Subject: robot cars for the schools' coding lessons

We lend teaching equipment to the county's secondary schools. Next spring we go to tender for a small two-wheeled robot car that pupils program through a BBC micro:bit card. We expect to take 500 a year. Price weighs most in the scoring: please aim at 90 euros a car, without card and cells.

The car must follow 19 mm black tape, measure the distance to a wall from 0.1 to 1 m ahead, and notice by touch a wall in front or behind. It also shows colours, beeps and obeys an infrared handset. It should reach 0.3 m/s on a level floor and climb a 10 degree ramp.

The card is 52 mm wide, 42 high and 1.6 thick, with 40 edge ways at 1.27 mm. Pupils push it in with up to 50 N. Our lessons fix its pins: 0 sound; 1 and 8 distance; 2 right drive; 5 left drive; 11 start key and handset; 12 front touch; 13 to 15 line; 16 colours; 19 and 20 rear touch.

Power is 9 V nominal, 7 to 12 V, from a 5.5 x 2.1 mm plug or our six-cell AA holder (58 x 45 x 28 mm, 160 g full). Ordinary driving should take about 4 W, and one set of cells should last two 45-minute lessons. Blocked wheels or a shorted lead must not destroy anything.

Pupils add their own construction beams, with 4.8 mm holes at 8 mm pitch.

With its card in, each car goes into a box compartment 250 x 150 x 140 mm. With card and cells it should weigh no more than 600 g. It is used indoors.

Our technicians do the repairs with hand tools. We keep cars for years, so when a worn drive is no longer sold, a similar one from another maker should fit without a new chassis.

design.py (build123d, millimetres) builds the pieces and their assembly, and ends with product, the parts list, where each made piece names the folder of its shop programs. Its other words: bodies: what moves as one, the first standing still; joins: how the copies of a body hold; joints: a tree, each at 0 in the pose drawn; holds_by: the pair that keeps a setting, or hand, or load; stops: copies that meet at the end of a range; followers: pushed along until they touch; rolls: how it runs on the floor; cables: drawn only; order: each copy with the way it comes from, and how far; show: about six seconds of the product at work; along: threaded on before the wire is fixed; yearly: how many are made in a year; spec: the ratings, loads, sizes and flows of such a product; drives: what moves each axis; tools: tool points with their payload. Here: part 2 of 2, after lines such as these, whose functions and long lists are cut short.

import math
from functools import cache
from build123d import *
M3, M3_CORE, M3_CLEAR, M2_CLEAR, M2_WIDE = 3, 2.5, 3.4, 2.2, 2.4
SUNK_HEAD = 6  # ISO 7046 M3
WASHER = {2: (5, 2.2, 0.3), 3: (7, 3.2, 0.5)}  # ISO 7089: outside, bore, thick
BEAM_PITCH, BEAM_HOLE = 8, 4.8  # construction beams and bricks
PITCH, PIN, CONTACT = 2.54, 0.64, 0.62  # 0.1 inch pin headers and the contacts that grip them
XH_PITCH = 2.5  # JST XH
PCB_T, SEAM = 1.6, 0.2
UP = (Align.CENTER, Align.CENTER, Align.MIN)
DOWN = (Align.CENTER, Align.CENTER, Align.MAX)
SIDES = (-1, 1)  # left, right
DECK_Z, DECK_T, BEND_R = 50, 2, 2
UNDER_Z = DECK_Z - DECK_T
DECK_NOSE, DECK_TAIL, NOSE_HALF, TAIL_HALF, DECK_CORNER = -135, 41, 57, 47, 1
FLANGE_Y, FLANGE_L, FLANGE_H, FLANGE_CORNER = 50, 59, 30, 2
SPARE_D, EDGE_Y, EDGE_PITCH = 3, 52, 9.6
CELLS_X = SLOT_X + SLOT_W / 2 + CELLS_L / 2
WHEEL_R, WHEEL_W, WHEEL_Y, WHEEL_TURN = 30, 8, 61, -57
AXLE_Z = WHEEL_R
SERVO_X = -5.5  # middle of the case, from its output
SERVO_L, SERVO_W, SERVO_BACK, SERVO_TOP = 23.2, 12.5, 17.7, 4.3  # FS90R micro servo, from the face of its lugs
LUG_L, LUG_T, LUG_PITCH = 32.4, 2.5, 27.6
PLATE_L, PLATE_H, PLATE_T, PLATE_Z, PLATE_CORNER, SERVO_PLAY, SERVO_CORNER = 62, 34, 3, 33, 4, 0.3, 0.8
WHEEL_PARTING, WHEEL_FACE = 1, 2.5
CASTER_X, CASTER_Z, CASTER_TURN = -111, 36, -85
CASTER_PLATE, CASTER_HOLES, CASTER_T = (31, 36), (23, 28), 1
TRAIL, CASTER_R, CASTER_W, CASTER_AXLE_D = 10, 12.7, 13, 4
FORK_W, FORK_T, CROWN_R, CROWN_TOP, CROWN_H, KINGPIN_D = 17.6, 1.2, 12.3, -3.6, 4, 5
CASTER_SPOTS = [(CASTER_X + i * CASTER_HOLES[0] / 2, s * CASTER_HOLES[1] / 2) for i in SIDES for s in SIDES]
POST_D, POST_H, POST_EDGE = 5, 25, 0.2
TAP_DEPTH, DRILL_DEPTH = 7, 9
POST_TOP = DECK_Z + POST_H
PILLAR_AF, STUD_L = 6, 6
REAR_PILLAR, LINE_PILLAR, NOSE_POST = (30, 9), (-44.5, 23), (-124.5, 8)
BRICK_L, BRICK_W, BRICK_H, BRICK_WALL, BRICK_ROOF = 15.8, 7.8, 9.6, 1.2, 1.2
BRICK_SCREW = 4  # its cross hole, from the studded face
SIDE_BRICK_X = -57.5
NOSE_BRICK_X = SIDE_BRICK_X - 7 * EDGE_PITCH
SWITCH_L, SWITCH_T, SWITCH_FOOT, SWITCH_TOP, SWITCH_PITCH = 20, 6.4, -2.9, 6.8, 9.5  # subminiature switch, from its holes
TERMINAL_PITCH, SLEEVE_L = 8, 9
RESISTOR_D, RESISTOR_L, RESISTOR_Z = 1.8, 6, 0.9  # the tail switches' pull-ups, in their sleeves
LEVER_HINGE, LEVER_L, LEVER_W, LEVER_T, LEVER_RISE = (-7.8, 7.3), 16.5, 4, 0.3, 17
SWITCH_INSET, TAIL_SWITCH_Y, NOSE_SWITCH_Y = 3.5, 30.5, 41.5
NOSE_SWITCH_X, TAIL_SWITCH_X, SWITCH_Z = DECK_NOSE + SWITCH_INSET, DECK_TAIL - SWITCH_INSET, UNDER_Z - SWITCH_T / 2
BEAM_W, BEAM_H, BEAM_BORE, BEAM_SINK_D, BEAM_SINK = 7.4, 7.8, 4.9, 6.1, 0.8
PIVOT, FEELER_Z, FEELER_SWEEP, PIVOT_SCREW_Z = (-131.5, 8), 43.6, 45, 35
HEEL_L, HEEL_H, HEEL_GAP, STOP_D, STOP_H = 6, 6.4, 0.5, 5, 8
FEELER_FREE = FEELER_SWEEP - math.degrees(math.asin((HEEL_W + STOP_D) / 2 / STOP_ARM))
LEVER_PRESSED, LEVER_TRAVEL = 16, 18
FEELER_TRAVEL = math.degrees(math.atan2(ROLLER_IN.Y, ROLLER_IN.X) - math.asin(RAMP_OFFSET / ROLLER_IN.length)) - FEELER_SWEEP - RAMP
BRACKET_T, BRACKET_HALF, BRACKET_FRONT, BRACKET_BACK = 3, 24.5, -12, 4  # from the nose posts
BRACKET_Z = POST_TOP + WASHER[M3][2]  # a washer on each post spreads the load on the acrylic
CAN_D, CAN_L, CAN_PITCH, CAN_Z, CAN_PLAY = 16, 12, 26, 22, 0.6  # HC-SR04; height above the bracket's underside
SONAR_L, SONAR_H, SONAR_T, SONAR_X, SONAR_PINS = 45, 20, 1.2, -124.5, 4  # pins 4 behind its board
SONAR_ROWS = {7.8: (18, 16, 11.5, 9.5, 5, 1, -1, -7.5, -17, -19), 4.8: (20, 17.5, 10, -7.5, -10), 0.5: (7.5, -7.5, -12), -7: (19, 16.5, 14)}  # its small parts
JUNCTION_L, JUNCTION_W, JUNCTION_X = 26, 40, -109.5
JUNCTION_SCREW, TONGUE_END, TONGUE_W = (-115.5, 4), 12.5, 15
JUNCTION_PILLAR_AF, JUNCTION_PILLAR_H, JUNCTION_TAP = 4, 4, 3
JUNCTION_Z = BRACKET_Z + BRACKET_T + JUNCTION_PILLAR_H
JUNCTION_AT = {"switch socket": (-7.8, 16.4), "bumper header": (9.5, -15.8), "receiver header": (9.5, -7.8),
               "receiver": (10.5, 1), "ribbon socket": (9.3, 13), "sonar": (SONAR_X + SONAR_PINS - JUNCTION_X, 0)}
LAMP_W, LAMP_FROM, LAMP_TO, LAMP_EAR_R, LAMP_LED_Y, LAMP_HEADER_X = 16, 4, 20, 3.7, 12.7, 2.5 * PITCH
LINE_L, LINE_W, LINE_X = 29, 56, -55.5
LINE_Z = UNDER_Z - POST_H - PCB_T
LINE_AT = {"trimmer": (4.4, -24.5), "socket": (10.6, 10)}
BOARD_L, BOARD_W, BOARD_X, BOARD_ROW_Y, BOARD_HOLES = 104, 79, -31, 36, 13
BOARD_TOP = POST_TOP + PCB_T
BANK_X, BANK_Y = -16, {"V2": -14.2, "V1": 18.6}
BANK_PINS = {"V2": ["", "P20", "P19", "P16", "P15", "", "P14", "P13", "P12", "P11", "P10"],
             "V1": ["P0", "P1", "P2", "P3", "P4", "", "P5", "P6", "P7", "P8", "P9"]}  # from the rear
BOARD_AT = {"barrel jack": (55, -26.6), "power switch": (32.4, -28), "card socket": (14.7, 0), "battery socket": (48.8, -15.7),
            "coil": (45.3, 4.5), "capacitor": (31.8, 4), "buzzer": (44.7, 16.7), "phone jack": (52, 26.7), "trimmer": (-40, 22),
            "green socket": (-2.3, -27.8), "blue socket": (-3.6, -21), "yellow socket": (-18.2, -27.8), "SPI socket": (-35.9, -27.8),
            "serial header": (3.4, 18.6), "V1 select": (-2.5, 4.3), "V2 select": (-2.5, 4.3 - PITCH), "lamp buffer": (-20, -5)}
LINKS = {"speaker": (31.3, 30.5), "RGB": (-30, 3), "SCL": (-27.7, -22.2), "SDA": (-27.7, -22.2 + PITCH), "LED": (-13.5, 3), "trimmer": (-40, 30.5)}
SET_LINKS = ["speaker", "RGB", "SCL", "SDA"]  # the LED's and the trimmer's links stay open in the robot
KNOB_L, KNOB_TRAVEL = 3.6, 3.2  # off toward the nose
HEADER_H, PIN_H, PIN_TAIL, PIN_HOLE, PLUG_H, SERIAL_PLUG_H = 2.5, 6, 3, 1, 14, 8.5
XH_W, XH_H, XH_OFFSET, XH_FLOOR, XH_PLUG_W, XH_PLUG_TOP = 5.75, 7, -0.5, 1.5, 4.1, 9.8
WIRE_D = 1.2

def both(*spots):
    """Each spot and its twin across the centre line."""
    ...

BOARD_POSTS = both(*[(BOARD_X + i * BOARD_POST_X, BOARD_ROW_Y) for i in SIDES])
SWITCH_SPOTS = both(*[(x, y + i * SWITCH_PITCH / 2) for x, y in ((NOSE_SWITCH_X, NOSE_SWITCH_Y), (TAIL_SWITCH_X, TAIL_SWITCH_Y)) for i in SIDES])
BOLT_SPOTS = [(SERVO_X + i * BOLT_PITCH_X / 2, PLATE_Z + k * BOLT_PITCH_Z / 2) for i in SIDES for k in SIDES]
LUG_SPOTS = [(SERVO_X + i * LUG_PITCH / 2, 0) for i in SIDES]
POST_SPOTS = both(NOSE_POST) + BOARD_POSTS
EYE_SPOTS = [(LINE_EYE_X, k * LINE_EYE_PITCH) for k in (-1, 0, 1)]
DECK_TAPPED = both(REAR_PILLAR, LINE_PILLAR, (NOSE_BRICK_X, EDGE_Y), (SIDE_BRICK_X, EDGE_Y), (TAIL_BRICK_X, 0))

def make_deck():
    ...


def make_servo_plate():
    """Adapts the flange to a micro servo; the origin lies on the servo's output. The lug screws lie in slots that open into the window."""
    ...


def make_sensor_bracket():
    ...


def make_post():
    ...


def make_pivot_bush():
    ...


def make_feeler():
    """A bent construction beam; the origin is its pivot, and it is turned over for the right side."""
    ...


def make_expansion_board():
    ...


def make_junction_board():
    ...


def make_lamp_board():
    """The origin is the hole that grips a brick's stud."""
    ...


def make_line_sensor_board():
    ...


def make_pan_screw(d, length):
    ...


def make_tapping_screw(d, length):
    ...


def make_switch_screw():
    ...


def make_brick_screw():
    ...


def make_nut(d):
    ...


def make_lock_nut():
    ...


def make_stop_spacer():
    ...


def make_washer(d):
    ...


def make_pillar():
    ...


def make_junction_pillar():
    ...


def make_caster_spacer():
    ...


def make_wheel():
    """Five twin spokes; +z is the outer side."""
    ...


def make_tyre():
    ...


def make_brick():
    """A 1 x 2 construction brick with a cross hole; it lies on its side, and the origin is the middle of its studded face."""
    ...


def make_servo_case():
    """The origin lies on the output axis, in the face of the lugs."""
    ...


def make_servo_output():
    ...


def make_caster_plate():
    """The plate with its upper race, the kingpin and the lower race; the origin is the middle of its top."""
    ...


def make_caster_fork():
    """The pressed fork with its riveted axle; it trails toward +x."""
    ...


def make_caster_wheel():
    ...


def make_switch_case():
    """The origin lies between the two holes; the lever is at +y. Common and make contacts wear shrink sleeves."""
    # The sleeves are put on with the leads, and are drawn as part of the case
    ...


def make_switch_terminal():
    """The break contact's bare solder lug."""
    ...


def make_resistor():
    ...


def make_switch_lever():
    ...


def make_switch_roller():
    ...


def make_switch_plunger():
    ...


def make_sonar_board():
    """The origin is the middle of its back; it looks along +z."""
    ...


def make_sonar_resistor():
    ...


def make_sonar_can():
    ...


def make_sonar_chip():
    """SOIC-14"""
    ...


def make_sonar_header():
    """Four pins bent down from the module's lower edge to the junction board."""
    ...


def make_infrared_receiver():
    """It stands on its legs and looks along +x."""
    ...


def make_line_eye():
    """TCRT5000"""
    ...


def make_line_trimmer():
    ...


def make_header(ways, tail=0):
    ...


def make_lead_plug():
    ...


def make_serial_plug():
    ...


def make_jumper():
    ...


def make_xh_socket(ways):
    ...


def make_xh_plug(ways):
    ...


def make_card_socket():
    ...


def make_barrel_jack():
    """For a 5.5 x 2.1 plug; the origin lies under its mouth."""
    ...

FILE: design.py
def make_phone_jack():
    """For a 3.5 mm plug; the origin lies under the root of its nose."""
    with BuildPart() as jack:
        Box(12, 6.6, 6, align=(Align.MAX, Align.CENTER, Align.MIN))
        with Locations(Plane((3, 0, 3), z_dir=(1, 0, 0))):
            Cylinder(2.9, 3, align=DOWN)
            Hole(3.6 / 2, 14)
        with BuildSketch(Plane.XY.offset(6)):
            Polygon((-0.5, -2.6), (-0.5, 2.6), (-5, 2.6), (-8, 1), (-8, -1), (-5, -2.6), align=None)  # the sleeve's contact
        extrude(amount=0.5)
    return jack.part


def make_power_switch():
    with BuildPart() as case:
        Box(12.8, 6.6, 6.6, align=UP)
        with Locations((0, 0, 6.6)):
            Box(KNOB_L + KNOB_TRAVEL, 3.6, 2, align=DOWN, mode=Mode.SUBTRACT)
        with Locations((0, 0, 3)):
            with GridLocations(7.6, 6.6, 2, 2):
                Box(2.6, 0.8, 1.8, mode=Mode.SUBTRACT)
        for s in SIDES:
            with BuildSketch(Plane.XZ.offset(s * 3.3)):  # the metal cover ends above the base, with a notch in its middle
                Rectangle(12.8, 1.5, align=(Align.CENTER, Align.MIN))
                with Locations((0, 2)):
                    SlotOverall(4, 1.6, rotation=90)
            extrude(amount=0.3, both=True, mode=Mode.SUBTRACT)
    return case.part


def make_power_knob():
    with BuildPart() as knob:
        with Locations((-KNOB_TRAVEL / 2, 0, 4.6)):
            Box(KNOB_L, 3.5, 7.4, align=UP)
        with Locations((-KNOB_TRAVEL / 2, 0, 12)):
            with GridLocations(0.9, 0, 3, 1):
                Box(0.4, 3.5, 0.4, align=DOWN, mode=Mode.SUBTRACT)
    return knob.part


def make_buzzer():
    with BuildPart() as buzzer:
        Cylinder(6, 8.5, align=UP)
        fillet(buzzer.edges().sort_by(Axis.Z)[-1], 0.5)
        with Locations((0, 0, 8.5)):
            Hole(1.1, 2)
    return buzzer.part


def make_coil():
    with BuildPart() as coil:
        Cylinder(5.5, 4.5, align=UP)
        with Locations((0, 0, 1)):
            Cylinder(5.5, 2.5, align=UP, mode=Mode.SUBTRACT)
            Cylinder(4.8, 2.5, align=UP)
        with GridLocations(11, 0, 2, 1):
            Box(2, 2, 4.5, align=UP, mode=Mode.SUBTRACT)  # ways for the winding's ends
    return coil.part


def make_capacitor():
    with BuildPart() as can:
        Cylinder(4, 10.2, align=UP)
        fillet(can.edges().sort_by(Axis.Z)[-1], 0.6)
        Box(8.3, 8.3, 1.2, align=UP)
    return can.part


def make_lamp_buffer():
    """SOT-23-5"""
    with BuildPart() as chip:
        Box(2.9, 1.6, 1.2, align=UP)
        with GridLocations(0.95, 0, 3, 1):
            Box(0.4, 1.4, 0.5, align=(Align.CENTER, Align.MAX, Align.MIN))
        with GridLocations(1.9, 0, 2, 1):
            Box(0.4, 1.4, 0.5, align=(Align.CENTER, Align.MIN, Align.MIN))
    return chip.part


def make_trimmer():
    with BuildPart() as trimmer:
        Box(9.5, 9.5, 4.8, align=UP)
        Cylinder(3.4, 10.3, align=UP)
        with Locations((0, 0, 10.3)):
            Box(5, 0.8, 1, align=DOWN, mode=Mode.SUBTRACT)
    return trimmer.part


# ================================================================ places
def frame(origin, x_dir=(1, 0, 0), z_dir=(0, 0, 1)):
    return Plane(origin, x_dir, z_dir).location


def outward(s, x, y, z):
    """On the left (-1) or right (1) side, with z pointing away from the car."""
    return frame((x, s * y, z), z_dir=(0, s, 0))


def on_board(spot, turn=0):
    return Location((BOARD_X + spot[0], spot[1], BOARD_TOP), turn)


def on_junction(spot, turn=0):
    return Location((JUNCTION_X + spot[0], spot[1], JUNCTION_Z + PCB_T), turn)


def on_line_board(spot, turn=0):
    return Location((LINE_X + spot[0], spot[1], LINE_Z + PCB_T), turn)


def bank_strips(row):
    """The middles of the four five-pin strips of a row: -1 signal, 0 supply, 1 ground (outermost)."""
    return [(BANK_X + i * 3 * PITCH, y + math.copysign(PITCH, y) * row) for y in BANK_Y.values() for i in (1, -1)]


def bank_plug(pin):
    rail = "V1" if pin in BANK_PINS["V1"] else "V2"
    return on_board((BANK_X + (5 - BANK_PINS[rail].index(pin)) * PITCH, BANK_Y[rail]), math.copysign(90, -BANK_Y[rail])) * Pos(Z=HEADER_H)


FLIP = Rot(180, 0, 0)
SERVOS = [outward(s, 0, FLANGE_Y, AXLE_Z) for s in SIDES]
WHEELS = [outward(s, 0, WHEEL_Y, AXLE_Z) * Rot(Z=WHEEL_TURN) for s in SIDES]
FORK = Location((CASTER_X, 0, CASTER_Z), CASTER_TURN)
CASTER_WHEEL = FORK * Pos(TRAIL, 0, CASTER_R - CASTER_Z) * Rot(X=-90)
SWITCHES = [*[frame((NOSE_SWITCH_X, s * NOSE_SWITCH_Y, SWITCH_Z), (0, -s, 0), (0, 0, -s)) for s in SIDES],
            *[frame((TAIL_SWITCH_X, s * TAIL_SWITCH_Y, SWITCH_Z), (0, s, 0), (0, 0, -s)) for s in SIDES]]
FEELERS = [frame((PIVOT[0], s * PIVOT[1], FEELER_Z), Vector(-1, 0).rotate(Axis.Z, -s * FEELER_SWEEP), (0, 0, -s)) for s in SIDES]
BRICKS = [*[frame((NOSE_BRICK_X - BRICK_SCREW, s * EDGE_Y, DECK_Z + BRICK_W / 2), (0, -1, 0), (-1, 0, 0)) for s in SIDES],
          frame((DECK_TAIL, 0, UNDER_Z - BRICK_W / 2), (0, -1, 0), (1, 0, 0)),
          *[frame((SIDE_BRICK_X, s * (EDGE_Y + BRICK_SCREW), DECK_Z + BRICK_W / 2), (-s, 0, 0), (0, s, 0)) for s in SIDES]]
BRICK_SEAT = BRICK_W / 2 - BEAM_SINK + (SUNK_HEAD - BEAM_HOLE) / 2  # the screw's cone centres on the mouth of the cross hole
LAMPS = [brick * Pos(i * BEAM_PITCH / 2) for brick, i in zip(BRICKS, (1, -1, -1))]  # left, right, tail
LAMP_HEADERS = [lamp * Pos(i * LAMP_HEADER_X, LAMP_LED_Y) * FLIP * Rot(Z=-90) for lamp in LAMPS for i in SIDES]  # data in, data out
SONAR = frame((SONAR_X, 0, BRACKET_Z + CAN_Z), (0, -1, 0), (-1, 0, 0))
JUNCTION_HEADERS = [on_junction(JUNCTION_AT[name], 90) for name in ("bumper header", "receiver header")]
SWITCH_SOCKETS = [on_junction((JUNCTION_AT["switch socket"][0], s * JUNCTION_AT["switch socket"][1]), 90 + s * 90) for s in SIDES]
RIBBON_SOCKET = on_junction(JUNCTION_AT["ribbon socket"], 90)
SIX_WAY_SOCKETS = [on_board(BOARD_AT["SPI socket"]), on_line_board(LINE_AT["socket"], 90)]
SERIAL_HEADER = on_board(BOARD_AT["serial header"], 90)
JUMPERS = [*[on_board(LINKS[name]) for name in SET_LINKS], on_board(BOARD_AT["V1 select"]) * Pos(PITCH / 2), on_board(BOARD_AT["V2 select"]) * Pos(-PITCH / 2)]
PLUGS = {**{pin: bank_plug(pin) for pin in ("P2", "P5", "P11", "P12", "P16", "P19", "P20")},
         **{name: header * Pos(Z=HEADER_H) for name, header in zip(("bumpers", "receiver", "left in", None, "right in", "right out", "tail in", "tail out"),
                                                                   JUNCTION_HEADERS + LAMP_HEADERS) if name}}

if __name__ == "__main__":
    servo_plate, post, bush, wheel, tyre, brick, feeler, lamp_board = (make_servo_plate(), make_post(), make_pivot_bush(), make_wheel(), make_tyre(), make_brick(), make_feeler(), make_lamp_board())
    servo_case, servo_output, pillar, spacer, brick_screw, switch_screw = make_servo_case(), make_servo_output(), make_pillar(), make_caster_spacer(), make_brick_screw(), make_switch_screw()
    switch_case, terminal, lever, roller, plunger = make_switch_case(), make_switch_terminal(), make_switch_lever(), make_switch_roller(), make_switch_plunger()
    can, chip, sonar_resistor, eye, lead_plug, jumper = make_sonar_can(), make_sonar_chip(), make_sonar_resistor(), make_line_eye(), make_lead_plug(), make_jumper()
    short_screw, lock_nut, stop, junction_pillar, resistor = make_pan_screw(M3, 6), make_lock_nut(), make_stop_spacer(), make_junction_pillar(), make_resistor()
    assembly = Compound(children=[
        Pos(Z=DECK_Z) * make_deck(),  # Deck-1
        *[frame((0, s * (FLANGE_Y + PLATE_T / 2) + PLATE_T / 2, AXLE_Z), z_dir=(0, -1, 0)) * servo_plate for s in SIDES],  # Servo plate
        *[place * servo_case for place in SERVOS],  # Servo case
        *[place * Rot(Z=WHEEL_TURN) * servo_output for place in SERVOS],  # Servo output
        *[place * Pos(x, y, PLATE_T) * make_pan_screw(2, 8) for place in SERVOS for x, y in LUG_SPOTS],  # Servo screw
        *[place * Pos(x, y, -LUG_T) * FLIP * Rot(Z=30) * make_nut(2) for place in SERVOS for x, y in LUG_SPOTS],  # Servo nut
        *[outward(s, x, FLANGE_Y + PLATE_T, z) * make_pan_screw(M3, 10) for s in SIDES for x, z in BOLT_SPOTS],  # Plate screw
        *[outward(s, x, FLANGE_Y - DECK_T, z) * FLIP * lock_nut for s in SIDES for x, z in BOLT_SPOTS],  # Plate nut
        *[place * wheel for place in WHEELS],  # Wheel
        *[place * tyre for place in WHEELS],  # Tyre
        *[place * Pos(Z=WHEEL_FACE) * make_washer(2) for place in WHEELS],  # Wheel washer
        *[place * Pos(Z=WHEEL_FACE + WASHER[2][2]) * make_tapping_screw(2, 6) for place in WHEELS],  # Wheel screw
        Pos(CASTER_X, 0, CASTER_Z) * make_caster_plate(),  # Caster plate-1
        FORK * make_caster_fork(),  # Caster fork-1
        CASTER_WHEEL * make_caster_wheel(),  # Caster wheel-1
        *[Pos(x, y, CASTER_Z) * spacer for x, y in CASTER_SPOTS],  # Caster spacer
        *[Pos(x, y, DECK_Z) * short_screw for x, y in CASTER_SPOTS],  # Caster screw
        *[Pos(x, y, CASTER_Z - CASTER_T) * FLIP * short_screw for x, y in CASTER_SPOTS],  # Caster screw
        *[place * switch_case for place in SWITCHES],  # Bump switch
        *[place * terminal for place in SWITCHES],  # Switch terminal
        *[place * Pos(0, SWITCH_FOOT - SLEEVE_L, RESISTOR_Z) * Rot(X=90) * resistor for place in SWITCHES[2:]],  # Pull-up resistor
        *[place * lever for place in SWITCHES],  # Switch lever
        *[place * roller for place in SWITCHES],  # Switch roller
        *[place * plunger for place in SWITCHES],  # Switch plunger
        *[Pos(x, y, DECK_Z) * switch_screw for x, y in SWITCH_SPOTS],  # Switch screw
        *[Pos(x, y, UNDER_Z - SWITCH_T) * FLIP * make_nut(2) for x, y in SWITCH_SPOTS],  # Switch nut
        *[place * feeler for place in FEELERS],  # Feeler
        *[Pos(x, y, PIVOT_SCREW_Z) * bush for x, y in both(PIVOT)],  # Pivot bush
        *[Pos(x, y, PIVOT_SCREW_Z) * FLIP * make_pan_screw(M3, 25) for x, y in both(PIVOT)],  # Pivot screw
        *[Pos(x, y, DECK_Z) * Rot(Z=30) * lock_nut for x, y in both(PIVOT)],  # Pivot nut
        *[Pos(x, y, DECK_Z) * post for x, y in POST_SPOTS],  # Post
        *[Pos(x, y, UNDER_Z) * FLIP * make_pan_screw(M3, 8) for x, y in BOARD_POSTS],  # Post screw
        *[Pos(x, y, UNDER_Z - STOP_H) * stop for x, y in both(NOSE_POST)],  # Stop spacer
        *[Pos(x, y, UNDER_Z - STOP_H) * FLIP * make_pan_screw(M3, 16) for x, y in both(NOSE_POST)],  # Stop screw
        *[Pos(x, y, DECK_Z) * Rot(Z=30) * pillar for x, y in both(REAR_PILLAR)],  # Pillar
        *[Pos(x, y, UNDER_Z) * FLIP * Rot(Z=30) * pillar for x, y in both(LINE_PILLAR)],  # Pillar
        *[place * brick for place in BRICKS],  # Brick
        *[place * Pos(0, BRICK_SEAT, -BRICK_SCREW) * Rot(X=-90) * brick_screw for place in BRICKS],  # Brick screw
        *[place * lamp_board for place in LAMPS],  # Lamp board
        *[place * make_header(3, PIN_TAIL) for place in LAMP_HEADERS],  # Lamp header
        Pos(LINE_X, 0, LINE_Z) * make_line_sensor_board(),  # Line sensor board-1
        *[Pos(LINE_X + x, y, LINE_Z) * FLIP * eye for x, y in EYE_SPOTS],  # Line eye
        on_line_board(LINE_AT["trimmer"]) * make_line_trimmer(),  # Line trimmer-1
        *[Pos(x, y, LINE_Z) * FLIP * make_pan_screw(M3, 8) for x, y in both(LINE_PILLAR)],  # Line sensor screw
        *[Pos(x, y, POST_TOP) * make_washer(M3) for x, y in both(NOSE_POST)],  # Bracket washer
        Pos(NOSE_POST[0], 0, BRACKET_Z) * make_sensor_bracket(),  # Sensor bracket-1
        *[Pos(x, y, BRACKET_Z + BRACKET_T) * make_pan_screw(M3, 8) for x, y in both(NOSE_POST)],  # Bracket screw
        SONAR * make_sonar_board(),  # Ultrasonic sensor-1
        *[SONAR * Pos(-s * CAN_PITCH / 2, 0, SONAR_T) * can for s in SIDES],  # Ultrasonic can
        *[SONAR * Location((x, 1), turn) * chip for x, turn in ((15, 0), (0, 0), (-17, 90))],  # Ultrasonic chip
        *[SONAR * Pos(x, y) * sonar_resistor for y, row in SONAR_ROWS.items() for x in row],  # Ultrasonic resistor
        SONAR * make_sonar_header(),  # Ultrasonic header-1
        Pos(JUNCTION_X, 0, JUNCTION_Z) * make_junction_board(),  # Junction board-1
        *[Pos(x, y, BRACKET_Z + BRACKET_T) * junction_pillar for x, y in both(JUNCTION_SCREW)],  # Junction pillar
        *[Pos(x, y, JUNCTION_Z + PCB_T) * make_pan_screw(2, 4) for x, y in both(JUNCTION_SCREW)],  # Junction screw
        *[Pos(x, y, BRACKET_Z) * FLIP * make_washer(2) for x, y in both(JUNCTION_SCREW)],  # Junction washer
        *[Pos(x, y, BRACKET_Z - WASHER[2][2]) * FLIP * make_nut(2) for x, y in both(JUNCTION_SCREW)],  # Junction nut
        on_junction(JUNCTION_AT["receiver"]) * make_infrared_receiver(),  # Infrared receiver-1
        JUNCTION_HEADERS[0] * make_header(3),  # Bumper header-1
        JUNCTION_HEADERS[1] * make_header(3),  # Receiver header-1
        *[place * make_xh_socket(2) for place in (*SWITCH_SOCKETS, on_board(BOARD_AT["battery socket"], 90))],  # Two-way socket
        *[place * make_xh_plug(2) for place in SWITCH_SOCKETS],  # Two-way plug
        RIBBON_SOCKET * make_xh_socket(4),  # Four-way socket-1
        RIBBON_SOCKET * make_xh_plug(4),  # Four-way plug-1
        Pos(BOARD_X, 0, POST_TOP) * make_expansion_board(),  # Expansion board-1
        *[Pos(*BOARD_POSTS[k], BOARD_TOP) * short_screw for k in (1, 2)],  # Board screw
        on_board(BOARD_AT["barrel jack"]) * make_barrel_jack(),  # Barrel jack-1
        on_board(BOARD_AT["power switch"]) * make_power_switch(),  # Power switch-1
        on_board(BOARD_AT["power switch"]) * make_power_knob(),  # Power knob-1
        on_board(BOARD_AT["card socket"]) * make_card_socket(),  # Card socket-1
        on_board(BOARD_AT["coil"]) * make_coil(),  # Converter coil-1
        on_board(BOARD_AT["capacitor"]) * make_capacitor(),  # Capacitor-1
        on_board(BOARD_AT["lamp buffer"]) * make_lamp_buffer(),  # Lamp buffer-1
        on_board(BOARD_AT["buzzer"]) * make_buzzer(),  # Buzzer-1
        on_board(BOARD_AT["phone jack"]) * make_phone_jack(),  # Phone jack-1
        on_board(BOARD_AT["trimmer"]) * make_trimmer(),  # Trimmer-1
        on_board(BOARD_AT["green socket"]) * make_xh_socket(5),  # Green socket-1
        on_board(BOARD_AT["blue socket"]) * make_xh_socket(4),  # Blue socket-1
        on_board(BOARD_AT["yellow socket"]) * make_xh_socket(5),  # Yellow socket-1
        *[place * make_xh_socket(6) for place in SIX_WAY_SOCKETS],  # Six-way socket
        *[place * make_xh_plug(6) for place in SIX_WAY_SOCKETS],  # Six-way plug
        SERIAL_HEADER * make_header(4),  # Serial header-1
        SERIAL_HEADER * Pos(Z=HEADER_H) * make_serial_plug(),  # Serial plug-1
        *[on_board(spot) * make_header(5) for spot in bank_strips(-1)],  # Signal header
        *[on_board(spot) * make_header(5) for spot in bank_strips(0)],  # Supply header
        *[on_board(spot) * make_header(5) for spot in bank_strips(1)],  # Ground header
        *[on_board(spot) * make_header(2) for spot in LINKS.values()],  # Link header
        *[on_board(BOARD_AT[name]) * make_header(3) for name in ("V1 select", "V2 select")],  # Rail header
        *[place * Pos(Z=HEADER_H) * jumper for place in JUMPERS],  # Jumper
        *[place * lead_plug for place in PLUGS.values()],  # Lead plug
    ])


# ================================================================ product
def copies(name, *numbers):
    return [f"{name}-{k}" for k in numbers]


def first(name, count):
    return copies(name, *range(1, count + 1))


def put(names, way, travel=30):
    return {"put": names, "from": list(way), "travel": travel}


def point(place, *at):
    return list((place * Pos(*at)).position)


def z_of(place):
    return list(place.z_axis.direction)


def thread(male, d, pitch, start, end, x=0, y=0):
    return {"male": male, "d": d, "pitch": pitch, "from": [x, y, start], "to": [x, y, end]}


def bought(name, finish, grams, **more):
    return {"bought": name, "finish": finish, "grams": grams, **more}


def mouths(place, ways, height, pitch=PITCH):
    """Where the cores leave a plug, and which way."""
    return [Vector(point(place, (k - (ways - 1) / 2) * pitch, 0, height)) for k in range(ways)], Vector(z_of(place))


def lead_mouths(name):
    return mouths(PLUGS[name], 3, PLUG_H)


def servo_mouths(place):
    return mouths(place * frame((SERVO_X + SERVO_L / 2, 0, 3 - SERVO_BACK), (0, 1, 0), (1, 0, 0)), 3, 0, WIRE_D)


def switch_mouths(place, ends):
    return [Vector(point(place, x, SWITCH_FOOT - SLEEVE_L - beyond, z)) for x, beyond, z in ends], -place.y_axis.direction


def over_servo(s):
    return [(-29, s * 33, 40), (-16, s * 39, 40), (4, s * 42, 40), (14, s * 43, 34), (14, s * 38, 30)]


def beside_cells(s):
    return [(-22, s * 31, 31), (11, s * 31, 31), (18, s * 31, 31), (21, s * 25, 31)]


def twist_between(old, new, ahead):
    return math.atan2(old.cross(new).dot(ahead), old.dot(new - ahead * new.dot(ahead)))


def headings(path, out, back):
    return [out, *[((c - b).normalized() + (b - a).normalized()).normalized() for a, b, c in zip(path, path[1:], path[2:])], -back]


def flat_lead(colours, start, way, end, lie=None, branch=()):
    """A flat lead as its cores side by side: from one set of mouths, through the way's points, into another.

    lie is the number of one point and the direction in which the cores lie side by side there. The first core alone goes on through branch.
    """
    (first_ends, out), (last_ends, back) = start, end
    path = [sum(first_ends, Vector()) / len(colours), *map(Vector, way), sum(last_ends, Vector()) / len(colours)]
    heading = headings(path, out, back)
    across = [(first_ends[-1] - first_ends[0]).normalized()]
    for old, new in zip(heading, heading[1:]):
        across.append(across[-1] - (old + new) * (across[-1].dot(new) / (1 + old.dot(new))))
    turns = [0]
    for k, wanted in [*([lie] if lie else []), (len(path) - 1, last_ends[-1] - last_ends[0])]:
        done, steps = turns[-1], k + 1 - len(turns)
        more = math.remainder(twist_between(across[k], Vector(wanted), heading[k]) - done, math.tau)
        turns += [done + more * (i + 1) / steps for i in range(steps)]
    across = [side * math.cos(turn) + ahead.cross(side) * math.sin(turn) for side, ahead, turn in zip(across, heading, turns)]
    cores = []
    for k, colour in enumerate(colours):
        spots = [first_ends[k], *[p + side * WIRE_D * (k - (len(colours) - 1) / 2) for p, side in zip(path[1:-1], across[1:-1])], last_ends[k]]
        through = list(zip(spots, heading))
        if branch and k == 0:
            rest = [spots[-2], *map(Vector, branch), spots[-1]]
            through[-2:] = zip(rest, headings(rest, heading[-2], back))
        cores.append({"d": WIRE_D, "finish": f"{colour} plastic", "through": [["chassis", list(p), list(ahead)] for p, ahead in through]})
    return cores


SERVO = "continuous rotation micro servo FS90R, 5 V, 0.13 N m, 110 rpm, 0.55 A stalled"
SERVO_WHEEL = "wheel 60 x 8 with rubber tyre, for the 21-tooth spline of the FS90R"
CASTER = "swivel castor 25 mm, nylon wheel, ball race"
MICRO_SWITCH = "micro switch KW12 with roller lever, 0.5 N"
SONAR_MODULE = "ultrasonic sensor HC-SR04, 5 V 15 mA"
SLIDE_SWITCH = "slide switch SS-12D10, 2 A"
RED, BLACK, WHITE, YELLOW = "#d01f26 plastic", "black plastic", "#ecebe0 plastic", "#e3c51c plastic"
THREE_CORE = ["#5a3228", "#d8262c", "#f0852d"]  # ground, supply, signal
RIBBON = ["#3fae62", "#2f62c4", "#6b4fa0", "#8d8d8d", "#e8e6da", "#c9c7bb"]
COMMON, MAKE = (-TERMINAL_PITCH, 0, 0), (0, 0, -WIRE_D / 2)
TAIL_ENDS = [COMMON, (0, RESISTOR_L, RESISTOR_Z), MAKE]  # the supply reaches the make contact only through the resistor
SWITCH_NAMES = ["left nose lever", "right nose lever", "left tail lever", "right tail lever"]
ABOVE, BELOW, BEHIND = (0, 0, 1), (0, 0, -1), (1, 0, 0)
ON_EXPANSION = [*[f"{name}-1" for name in ("Barrel jack", "Card socket", "Converter coil", "Capacitor", "Lamp buffer", "Buzzer", "Phone jack", "Trimmer", "Green socket", "Blue socket",
                                          "Yellow socket", "Six-way socket", "Serial header")], "Two-way socket-3",
                *first("Signal header", 4), *first("Supply header", 4), *first("Ground header", 4), *first("Link header", 6), *first("Rail header", 2)]
ON_JUNCTION = ["Infrared receiver-1", "Bumper header-1", "Receiver header-1", "Four-way socket-1", *first("Two-way socket", 2)]
SONAR_PARTS = ["Ultrasonic sensor-1", "Ultrasonic header-1", *first("Ultrasonic can", 2), *first("Ultrasonic chip", 3),
               *first("Ultrasonic resistor", sum(map(len, SONAR_ROWS.values())))]
PLUGGED_ON = [*copies("Supply header", 3, 4, 2, 2, 1, 1, 1), "Bumper header-1", "Receiver header-1", *copies("Lamp header", 1, 3, 4, 5, 6)]

product = {
    "name": "Two-wheeled micro:bit robot car",
    "yearly": 500,
    "pieces": {
        "Deck": {"folder": "deck", "material": "aluminium 5052-H32", "finish": "#1f55a8 anodised aluminium",
                 "threads": [thread(False, M3, 0.5, 0, -DECK_T, x, y) for x, y in DECK_TAPPED]},
        "Servo plate": {"folder": "servo_plate", "material": "PET", "finish": "#2119a0 plastic"},  # PETG sheet, which doesn't crack under the screws
        "Sensor bracket": {"folder": "sensor_bracket", "material": "acrylic", "finish": "clear"},
        "Post": {"folder": "post", "material": "brass C360", "finish": "nickel", "threads": [thread(False, M3, 0.5, 0, TAP_DEPTH), thread(False, M3, 0.5, POST_H, POST_H - TAP_DEPTH)]},
        "Pivot bush": {"folder": "pivot_bush", "material": "brass C360", "finish": "nickel"},
        "Feeler": {"folder": "feeler", "material": "ABS", "finish": RED},
        "Expansion board": {"folder": "expansion_board", "material": "FR4", "finish": RED},
        "Junction board": {"folder": "junction_board", "material": "FR4", "finish": YELLOW},
        "Lamp board": {"folder": "lamp_board", "material": "FR4", "finish": YELLOW},
        "Line sensor board": {"folder": "line_sensor_board", "material": "FR4", "finish": RED},
        "Servo case": bought(SERVO, "#1d3fa6 plastic", 8.7),
        "Servo output": bought(SERVO, WHITE, 0.3, material="acetal"),
        "Wheel": bought(SERVO_WHEEL, BLACK, 4.6, material="ABS"),
        "Tyre": bought(SERVO_WHEEL, "black rubber", 7, material="rubber NR"),
        "Brick": bought("construction brick 1 x 2 with a 4.8 cross hole, 8 mm pitch", RED, 0.8, material="ABS"),
        "Caster plate": bought(CASTER, "zinc steel", 11),
        "Caster fork": bought(CASTER, "zinc steel", 10),
        "Caster wheel": bought(CASTER, WHITE, 6, material="PA6"),
        "Caster spacer": bought("hexagon spacer M3 x 12, tapped through", "nickel", 1.4, material="brass C360", threads=[thread(False, M3, 0.5, 0, UNDER_Z - CASTER_Z)]),
        "Stop spacer": bought("round spacer 5 x 3.2 x 8", "nickel", 0.8, material="brass C360"),
        "Junction pillar": bought("brass hexagon pillar M2 x 4, male and female", "nickel", 0.55, material="brass C360",
                                  threads=[thread(True, 2, 0.4, 0, -STUD_L), thread(False, 2, 0.4, JUNCTION_PILLAR_H, JUNCTION_PILLAR_H - JUNCTION_TAP)]),
        "Pull-up resistor": bought("resistor 10k 0.125 W in shrink sleeve", BLACK, 0.1),
        "Pillar": bought("nylon hexagon pillar M3 x 25, male and female", "#e2e0c4 plastic", 0.9, material="PA6",
                         threads=[thread(True, M3, 0.5, 0, -STUD_L), thread(False, M3, 0.5, POST_H, POST_H - TAP_DEPTH)]),
        "Bump switch": bought(MICRO_SWITCH, BLACK, 1.7, material="PA6"),
        "Switch terminal": bought(MICRO_SWITCH, "tin", 0.05),
        "Switch lever": bought(MICRO_SWITCH, "stainless steel", 0.3),
        "Switch roller": bought(MICRO_SWITCH, RED, 0.07),
        "Switch plunger": bought(MICRO_SWITCH, RED, 0.03),
        "Ultrasonic sensor": bought(SONAR_MODULE, "#27608f plastic", 3),
        "Ultrasonic can": bought(SONAR_MODULE, "aluminium", 2.3),
        "Ultrasonic chip": bought(SONAR_MODULE, BLACK, 0.15),
        "Ultrasonic resistor": bought(SONAR_MODULE, "#b9b6ac plastic", 0.005),
        "Ultrasonic header": bought(SONAR_MODULE, BLACK, 0.4),
        "Infrared receiver": bought("infrared receiver TSOP38238, 38 kHz", BLACK, 0.4),
        "Line eye": bought("reflective infrared sensor TCRT5000", BLACK, 0.4),
        "Line trimmer": bought("trimmer 10k, 6 mm square, side adjust", "#3567b5 plastic", 0.5),
        "Trimmer": bought("trimmer 10k, 3386 with knob", "#2a6fd0 plastic", 1.2),
        "Barrel jack": bought("DC barrel jack 5.5 x 2.1, 2.5 A", BLACK, 1.6),
        "Phone jack": bought("earphone jack 3.5 mm", BLACK, 0.7),
        "Power switch": bought(SLIDE_SWITCH, "nickel", 1.3),
        "Power knob": bought(SLIDE_SWITCH, BLACK, 0.1),
        "Card socket": bought("micro:bit edge connector, 2 x 40 ways at 1.27, upright", BLACK, 6),
        "Converter coil": bought("inductor 47 uH 3 A, powdered iron core", "dark grey plastic", 2),  # 220 uH of this size would saturate with the servos stalled
        "Capacitor": bought("electrolytic capacitor 680 uF 10 V", "aluminium", 0.9),
        "Lamp buffer": bought("5 V buffer 74AHCT1G125, SOT-23-5", BLACK, 0.02),
        "Buzzer": bought("magnetic buzzer 12 mm, 42 ohms", BLACK, 2),
        "Green socket": bought("JST XH socket, 5 ways, green", "#1f6b3a plastic", 0.6),
        "Blue socket": bought("JST XH socket, 4 ways, blue", "#1c34c0 plastic", 0.5),
        "Yellow socket": bought("JST XH socket, 5 ways, yellow", YELLOW, 0.6),
        "Two-way socket": bought("JST XH socket, 2 ways", WHITE, 0.3),
        "Four-way socket": bought("JST XH socket, 4 ways", WHITE, 0.5),
        "Six-way socket": bought("JST XH socket, 6 ways", WHITE, 0.7),
        "Two-way plug": bought("JST XH plug, 2 ways", WHITE, 0.2),
        "Four-way plug": bought("JST XH plug, 4 ways", WHITE, 0.4),
        "Six-way plug": bought("JST XH plug, 6 ways", WHITE, 0.6),
        "Serial plug": bought("crimp plug 2.54, 4 ways", WHITE, 0.5),
        "Lead plug": bought("crimp plug 2.54, 3 ways", BLACK, 0.4),
        "Jumper": bought("jumper 2.54", YELLOW, 0.1),
        "Serial header": bought("pin header 2.54, 4 ways", BLACK, 0.3),
        "Signal header": bought("pin header 2.54, 5 ways, yellow", YELLOW, 0.3),
        "Supply header": bought("pin header 2.54, 5 ways, red", RED, 0.3),
        "Ground header": bought("pin header 2.54, 5 ways, black", BLACK, 0.3),
        "Link header": bought("pin header 2.54, 2 ways, yellow", YELLOW, 0.1),
        "Rail header": bought("pin header 2.54, 3 ways, yellow", YELLOW, 0.2),
        "Lamp header": bought("pin header 2.54, 3 ways, black", BLACK, 0.2),
        "Bumper header": bought("pin header 2.54, 3 ways, green", "#3c9a48 plastic", 0.2),
        "Receiver header": bought("pin header 2.54, 3 ways, blue", "#2f55c0 plastic", 0.2),
        # Screws that shake are locked by a dry nylon patch or a lock nut; nothing liquid goes near the acrylic or ABS.
        # Those that bear on plastics are drawn to 0.12 N m (M3) and 0.04 N m (M2) over their running torque: about 15 MPa under the head.
        "Brick screw": bought("countersunk cross-recess screw ISO 7046 M3 x 10 with nylon patch", "zinc steel", 0.6, threads=[thread(True, M3, 0.5, -1.5, -10)]),
        "Servo screw": {"bought": "ISO7045 M2x8 with nylon patch"},
        "Wheel screw": {"bought": "TAPPING 2x6"},
        "Switch screw": bought("washer-head cross-recess screw M2 x 10 with nylon patch", "nickel", 0.35, threads=[thread(True, 2, 0.4, 0, -10)]),
        "Junction screw": {"bought": "ISO7045 M2x4"},
        "Caster screw": {"bought": "ISO7045 M3x6 with nylon patch"},
        "Board screw": {"bought": "ISO7045 M3x6"},
        "Line sensor screw": {"bought": "ISO7045 M3x8"},
        "Bracket screw": {"bought": "ISO7045 M3x8 with nylon patch"},
        "Post screw": {"bought": "ISO7045 M3x8 with nylon patch"},
        "Stop screw": {"bought": "ISO7045 M3x16 with nylon patch"},
        "Plate screw": {"bought": "ISO7045 M3x10"},
        "Pivot screw": {"bought": "ISO7045 M3x25"},
        "Servo nut": {"bought": "ISO4032 M2"},
        "Switch nut": {"bought": "ISO4032 M2"},
        "Junction nut": {"bought": "ISO4032 M2"},
        "Plate nut": {"bought": "ISO10511 M3"},
        "Pivot nut": {"bought": "ISO10511 M3"},
        "Wheel washer": {"bought": "ISO7089 M2"},
        "Junction washer": {"bought": "ISO7089 M2"},
        "Bracket washer": {"bought": "ISO7089 M3"},
    },
    "bodies": {
        "chassis": ["Deck-1"],
        **{f"{side} wheel": [f"{name}-{k}" for name in ("Servo output", "Wheel", "Tyre", "Wheel washer", "Wheel screw")] for k, side in ((1, "left"), (2, "right"))},
        "caster fork": ["Caster fork-1"],
        "caster wheel": ["Caster wheel-1"],
        "power knob": ["Power knob-1"],
        "left feeler": ["Feeler-1"],
        "right feeler": ["Feeler-2"],
        # A roller also spins on its pin, and a plunger slides; here both go with their lever
        **{name: [f"Switch {part}-{k}" for part in ("lever", "roller", "plunger")] for k, name in enumerate(SWITCH_NAMES, 1)},
    },
    "joins": [
        *[[f"Lamp board-{k}", f"Brick-{k}", "press"] for k in (1, 2, 3)],
        *[[f"Pull-up resistor-{k}", f"Bump switch-{k + 2}", "solder"] for k in (1, 2)],  # to the make contact's lug, inside its sleeve
        *[[f"Lamp header-{k}", f"Lamp board-{(k + 1) // 2}", "solder"] for k in range(1, 7)],
        *[[part, "Expansion board-1", "solder"] for part in (*ON_EXPANSION, "Power switch-1")],
        *[[part, "Junction board-1", "solder"] for part in (*ON_JUNCTION, "Ultrasonic header-1")],
        *[[part, "Line sensor board-1", "solder"] for part in (*first("Line eye", 3), "Line trimmer-1", "Six-way socket-2")],
        # Plugs and jumpers hold by sprung contacts and pull off by hand; a plug on a bank grips a pin of each of the three strips
        *[[plug, header, "press"] for plug, header in zip(first("Lead plug", len(PLUGS)), PLUGGED_ON)],
        *[[jumper, header, "press"] for jumper, header in zip(first("Jumper", 6), first("Link header", 4) + first("Rail header", 2))],
        *[[f"{ways}-way plug-{k}", f"{ways}-way socket-{k}", "press"] for ways, k in (("Two", 1), ("Two", 2), ("Four", 1), ("Six", 1), ("Six", 2))],
        ["Serial plug-1", "Serial header-1", "press"],
    ],
    # The two trimmers also turn and the two buttons press; they are drawn fixed
    "joints": [
        *[{"name": f"{side} wheel", "type": "hinge", "on": "chassis", "moves": f"{side} wheel", "at": point(place), "axis": [0, -1, 0]} for side, place in zip(("left", "right"), WHEELS)],
        {"name": "caster swivel", "type": "hinge", "on": "chassis", "moves": "caster fork", "at": point(FORK, 0, 0, CROWN_TOP), "axis": [0, 0, 1]},
        {"name": "caster wheel", "type": "hinge", "on": "caster fork", "moves": "caster wheel", "at": point(CASTER_WHEEL), "axis": z_of(CASTER_WHEEL)},
        *[{"name": f"{side} feeler", "type": "hinge", "on": "chassis", "moves": f"{side} feeler", "at": point(place), "axis": z_of(place), "range": [-FEELER_FREE, FEELER_TRAVEL]}
          for side, place in zip(("left", "right"), FEELERS)],
        *[{"name": name, "type": "hinge", "on": "chassis", "moves": name, "at": point(place, *LEVER_HINGE), "axis": z_of(place * FLIP), "range": [0, LEVER_TRAVEL]}
          for name, place in zip(SWITCH_NAMES, SWITCHES)],
        {"name": "power", "type": "slide", "on": "chassis", "moves": "power knob", "at": point(on_board(BOARD_AT["power switch"])), "axis": [1, 0, 0], "range": [0, KNOB_TRAVEL],
         "holds_by": ["Power knob-1", "Power switch-1"]},  # the switch's own detent
    ],
    "stops": [
        *[{"joint": f"{side} feeler", "at": -FEELER_FREE, "between": [f"Feeler-{k}", f"Stop spacer-{k}"]} for k, side in ((1, "left"), (2, "right"))],
        *[{"joint": f"{side} feeler", "at": FEELER_TRAVEL, "between": [f"Feeler-{k}", "Deck-1"]} for k, side in ((1, "left"), (2, "right"))],
        *[{"joint": name, "at": LEVER_TRAVEL, "between": [f"Switch lever-{k}", f"Bump switch-{k}"]} for k, name in enumerate(SWITCH_NAMES, 1)],
        *[{"joint": "power", "at": end, "between": ["Power knob-1", "Power switch-1"]} for end in (0, KNOB_TRAVEL)],
    ],
    # Each switch's own spring returns its lever, and at the nose the feeler with it.
    "followers": [{"joint": SWITCH_NAMES[k - 1], "between": [f"Switch roller-{k}", f"Feeler-{k}"], "toward": -1} for k in (1, 2)],
    # Peak is the servo's stall torque; the rated torque is taken as a third of it.
    "drives": [{"joint": f"{side} wheel", "by": [f"Servo case-{k}", f"Servo output-{k}"], "rated": 0.045, "peak": 0.13, "speed": 660, "brake": False} for k, side in ((1, "left"), (2, "right"))],
    "tools": [{"on": "Deck-1", "at": [CELLS_X, 0, UNDER_Z], "payload_kg": 0.17}],  # no tool: the user's card, and the holder with six cells on its seat; neither is drawn
    "rolls": {"along": [-1, 0, 0], "wheels": [["left wheel", "Tyre-1"], ["right wheel", "Tyre-2"]]},

    # Supply: 7 to 12 V, 1.5 A, from an adapter at the barrel jack or six AA cells at the battery socket, through the slide switch, a resettable fuse and a diode.
    #   A plug in the jack cuts the cells off.
    # The LM2576 converter gives 5 V, 1.75 A at most: servos 1.1, six colour LEDs 0.36, buzzer and ultrasonic sensor 0.07, the 3.3 V regulator 0.2.
    #   At 12 V in, its 3 A coil peaks at 2.3 A. A second resettable fuse, 1.5 A, lies ahead of every 5 V pin, so a reversed plug or a short trips it.
    # Rail V1: 5 V, 1.5 A, behind that fuse. Left servo on P5 and right servo on P2, each with its own driver, 0.55 A stalled;
    #   ultrasonic sensor on P8 (trigger) and P1 (echo, divided to 3.3 V on the junction board), by the four-core ribbon;
    #   lamps right, tail, left in a chain on P16, 0.18 A, whose supply pin has 5 V because the lamps need 3.5 V or more.
    #   The card's 3.3 V signal reaches P16 and the board's own lamps through the lamp buffer, which runs on 5 V,
    #   and a 330 ohm resistor behind it, which holds a shorted signal to 15 mA.
    # Rail V2: 3.3 V, 0.2 A, from the AMS1117. The card; infrared receiver on P11; both nose switches on P12; tail switches on P19 (right) and P20 (left),
    #   each pulled up by 10k and closing to ground; line sensor on P13 to P15, by the six-core ribbon.
    # The slide switch cuts the drives; there is no other stop button, and no brake or encoder.
    # Each flat lead is drawn as its separate cores
    "cables": [
        *flat_lead(THREE_CORE, lead_mouths("P5"), [(-53, 22, 98), (-70, 36, 95), (-87, 43, 91), (-92, 44, 80), (-89, 36, 70), (-75, 24, 66), (-52, 13, 62), (-37, -7, 58), (-33, -13, 49), (-33, -19, 41),
                                                   *over_servo(-1)], servo_mouths(SERVOS[0])),
        *flat_lead(THREE_CORE, lead_mouths("P2"), [(-42, 23, 98), (-48, 38, 95), (-51, 45, 82), (-48, 41, 68), (-38, 24, 61), (-33, 14, 56), (-33, 13, 47), (-33, 20, 40), *over_servo(1)],
                   servo_mouths(SERVOS[1])),
        *flat_lead(THREE_CORE, lead_mouths("P12"), [(-54, -19, 100), (-56, -33, 99), (-60, -43, 88), (-62, -43, 66), (-66, -34, 56), (-77, -26, 55), (-96, -24, 64), (-109, -25, 75),
                                                    (-109, -26, 88), (-107, -26, 101), (-103, -20, 105)], lead_mouths("bumpers"), lie=(3, (-1, 0, 0))),
        *flat_lead(THREE_CORE, lead_mouths("P11"), [(-58, -20, 99), (-64, -29, 97), (-64, -39, 89), (-57, -43, 80), (-53, -42, 67), (-47, -32, 57), (-59, -21, 54), (-84, -19, 54), (-95, -20, 62),
                                                    (-96, -23, 75), (-93, -22, 90), (-92, -17, 101), (-97, -12, 105)], lead_mouths("receiver")),
        *flat_lead(THREE_CORE, lead_mouths("P16"), [(-42, -19, 98), (-46, -33, 96), (-49, -48, 81), (-52, -45, 63), (-58, -28, 58), (-64, 0, 55), (-78, 22, 55), (-90, 44, 60), (-101, 59, 66)],
                   lead_mouths("right in")),
        *flat_lead(THREE_CORE, lead_mouths("P19"), [(-37, -20, 99), (-26, -34, 95), (-13, -44, 81), (-9, -43, 67), (-14, -34, 59), (-25, -16, 60), (-32, -8, 55), (-33, -6, 46), (-31, -1, 40),
                                                    (-29, 14, 43), (-29, 28, 45), (-21, 34, 43), (14, 36, 44)], switch_mouths(SWITCHES[3], TAIL_ENDS), branch=[(20, 31, 41), (22, 24, 43)]),
        *flat_lead(THREE_CORE, lead_mouths("P20"), [(-34, -18, 98), (-22, -30, 97), (-8, -43, 82), (1, -41, 68), (-5, -24, 67), (-22, -6, 64), (-29, -1, 56), (-29, -2, 48), (-29, -9, 45),
                                                    (-29, -29, 45), (-21, -34, 46), (12, -35, 42)], switch_mouths(SWITCHES[2], TAIL_ENDS), branch=[(20, -31, 41), (22, -24, 43)]),
        *flat_lead(THREE_CORE, lead_mouths("right out"), [(-104, 52, 65), (-92, 61, 56), (-78, 61, 44), (-62, 44, 42), (-40, 33, 36), *beside_cells(1), (20, 14, 31)],
                   lead_mouths("tail in"), lie=(6, (0, 0, -1))),
        *flat_lead(THREE_CORE, lead_mouths("left in"), [(-106, -52, 64), (-99, -57, 55), (-88, -61, 45), (-80, -57, 38), (-68, -46, 40), (-50, -35, 39), *beside_cells(-1), (20, -7, 31)],
                   lead_mouths("tail out"), lie=(7, (0, 0, -1))),
        *flat_lead(RIBBON, mouths(SIX_WAY_SOCKETS[0], 6, XH_PLUG_TOP, XH_PITCH), [(-63, -34, 90), (-58, -38, 83), (-45, -42, 77), (-29, -42, 70), (-23, -28, 68), (-30, -4, 67), (-32, 4, 57),
                                                                                 (-33, 5, 46), (-39, 8, 43), (-43, 9, 40)],
                   mouths(SIX_WAY_SOCKETS[1] * Rot(Z=180), 6, XH_PLUG_TOP, XH_PITCH), lie=(2, (1, 0.5, 1.5))),
        *flat_lead(RIBBON[:4], mouths(SERIAL_HEADER * Rot(Z=180), 4, HEADER_H + SERIAL_PLUG_H), [(-30, 24, 94), (-37, 37, 95), (-45, 52, 82), (-62, 55, 68), (-88, 48, 65), (-104, 38, 72), (-106, 28, 86), (-105, 23, 97), (-102, 18, 98)],
                   mouths(RIBBON_SOCKET * Rot(Z=180), 4, XH_PLUG_TOP, XH_PITCH)),
        *[core for s, socket, switch in zip(SIDES, SWITCH_SOCKETS, SWITCHES) for core in flat_lead(
            ["#8d8d8d", "#222222"], mouths(socket, 2, XH_PLUG_TOP, XH_PITCH),
            [(-117.5, s * 13.5, 96.5), (-118, s * 9.5, 93), (-118, s * 9, 86), (-118, s * 9, 80), (-118, s * 9, 73), (-120, s * 3, 64), (-129, s * 1.5, 57), (-133, s * 1.5, 51), (-133, s * 1.5, 43),
             (-129, s * 1.5, 38), (-121, s * 2, 38), (-113, s * 8, 41), (-108, s * 26, 43), (-110, s * 41, 44.5)], switch_mouths(switch, [MAKE, COMMON]), lie=(7, (0, 1, 0)))],
    ],
    "order": [
        {"put": ["Deck-1"]},
        # The driver holds each screw in its hole, and the post is spun onto it.
        put(first("Stop spacer", 2), BELOW), put(first("Stop screw", 2), BELOW), put(first("Post screw", 4), BELOW), put(first("Post", 6), ABOVE),
        *[step for k, s in enumerate(SIDES, 1) for step in (
            {"group": f"drive {k}", "steps": [{"put": [f"Servo plate-{k}"]}, put([f"Servo case-{k}", f"Servo output-{k}"], (0, -s, 0)),
                                              put(copies("Servo screw", 2 * k - 1, 2 * k), (0, s, 0)), put(copies("Servo nut", 2 * k - 1, 2 * k), (0, -s, 0))]},
            put([f"@drive {k}"], (0, s, 0)),
            put(first("Plate screw", 4 * k)[-4:], (0, s, 0)),
            put(first("Plate nut", 4 * k)[-4:], (0, -s, 0), 10))],
        put(first("Switch screw", 8), ABOVE),
        *[put([f"{name}-{k}" for name in ("Bump switch", "Switch terminal", "Switch lever", "Switch roller", "Switch plunger")], BELOW) for k in (1, 2, 3, 4)],
        put(first("Switch nut", 8), BELOW), put(first("Pull-up resistor", 2), BELOW),
        # Each feeler goes on with its bush and screw. Its switch is then set in the play of its holes to click with a 0.3 gauge at the buffer.
        *[step for k in (1, 2) for step in (
            {"group": f"feeler {k}", "steps": [{"put": [f"Pivot screw-{k}"]}, put([f"Pivot bush-{k}"], ABOVE), put([f"Feeler-{k}"], ABOVE)]},
            put([f"@feeler {k}"], BELOW), put([f"Pivot nut-{k}"], ABOVE))],
        put(first("Caster spacer", 4), BELOW), put(first("Caster screw", 4), ABOVE),
        put(["Caster plate-1", "Caster fork-1", "Caster wheel-1"], BELOW), put(copies("Caster screw", 5, 6, 8), BELOW),
        {"put": ["Caster screw-7"], "path": [[0, 0, -8], [5, -5, 0], [0, 0, -30]]},  # the fork is swung aside and this screw goes in straight
        put(first("Pillar", 2), ABOVE), put(copies("Pillar", 3, 4), BELOW),
        put(copies("Brick", 1, 2, 4, 5), ABOVE), put(copies("Brick screw", 1, 2, 4, 5), ABOVE), put(["Brick-3"], BELOW), put(["Brick screw-3"], BELOW),
        {"group": "line sensor", "steps": [{"put": ["Line sensor board-1"]}, put(first("Line eye", 3), BELOW), put(["Line trimmer-1", "Six-way socket-2"], ABOVE), put(["Six-way plug-2"], ABOVE)]},
        put(["@line sensor"], BELOW), put(first("Line sensor screw", 2), BELOW),
        {"group": "bracket", "steps": [{"put": ["Sensor bracket-1"]}, put(first("Junction pillar", 2), ABOVE), put(first("Junction washer", 2), BELOW), put(first("Junction nut", 2), BELOW)]},
        put(first("Bracket washer", 2), ABOVE), put(["@bracket"], ABOVE), put(first("Bracket screw", 2), ABOVE),
        {"group": "sensor head", "steps": [{"put": ["Junction board-1"]}, put(ON_JUNCTION, ABOVE), put(SONAR_PARTS, ABOVE)]},
        put(["@sensor head"], BEHIND), put(first("Junction screw", 2), ABOVE),
        put(["Lead plug-9"], ABOVE), put(["Lead plug-8", *first("Two-way plug", 2), "Four-way plug-1"], ABOVE),
        {"group": "controller", "steps": [{"put": ["Expansion board-1"]}, *[put([part], ABOVE) for part in ON_EXPANSION], put(["Power switch-1", "Power knob-1"], ABOVE),
                                          put(copies("Jumper", 1, 2, 3, 5), ABOVE), put(copies("Jumper", 4, 6), ABOVE)]},
        # The leads from below come up through the slot before the controller covers it.
        put(["@controller"], ABOVE), put(first("Board screw", 2), ABOVE),
        # The lamp boards take their plugs in the hand, and are then pushed onto their studs.
        *[step for k, lamp, plugs in zip((1, 2, 3), LAMPS, ((10,), (11, 12), (13, 14))) for step in (
            {"group": f"lamp {k}", "steps": [{"put": [f"Lamp board-{k}"]}, put(copies("Lamp header", 2 * k - 1, 2 * k), z_of(lamp * FLIP)),
                                             put(copies("Lead plug", *plugs), z_of(lamp * FLIP))]},
            put([f"@lamp {k}"], z_of(lamp)))],
        put(copies("Lead plug", 4, 6), ABOVE), put([*copies("Lead plug", 1, 2, 3, 5, 7), "Six-way plug-1", "Serial plug-1"], ABOVE),
        *[put([f"{name}-{k}" for name in names], (0, s, 0)) for k, s in enumerate(SIDES, 1) for names in (("Wheel", "Tyre"), ("Wheel washer",), ("Wheel screw",))],
    ],
    "show": [
        {"move": {"power": KNOB_TRAVEL}, "seconds": 0.3},
        {"light": True, "seconds": 0.2},
        {"move": {"roll": 40, "caster swivel": -CASTER_TURN}, "seconds": 0.8},
        {"move": {"roll": 300, "caster wheel": -round(math.degrees(260 / CASTER_R))}, "seconds": 1.6, "steady": True},
        {"move": {"left feeler": FEELER_TRAVEL, "right feeler": FEELER_TRAVEL}, "seconds": 0.4},
        {"move": {"left feeler": 0, "right feeler": 0, "roll": 270, "caster swivel": -CASTER_TURN - 180}, "seconds": 0.8},
        {"move": {"roll": 0, "caster wheel": -round(math.degrees(530 / CASTER_R))}, "seconds": 1.6, "steady": True},
        {"move": {name: LEVER_TRAVEL for name in SWITCH_NAMES[2:]}, "seconds": 0.3},
        {"move": {name: 0 for name in SWITCH_NAMES[2:]}, "seconds": 0.3},
    ],
    "spec": {"size": [225, 130, 112], "grams": 330, "volts": 9, "watts": 4},
}
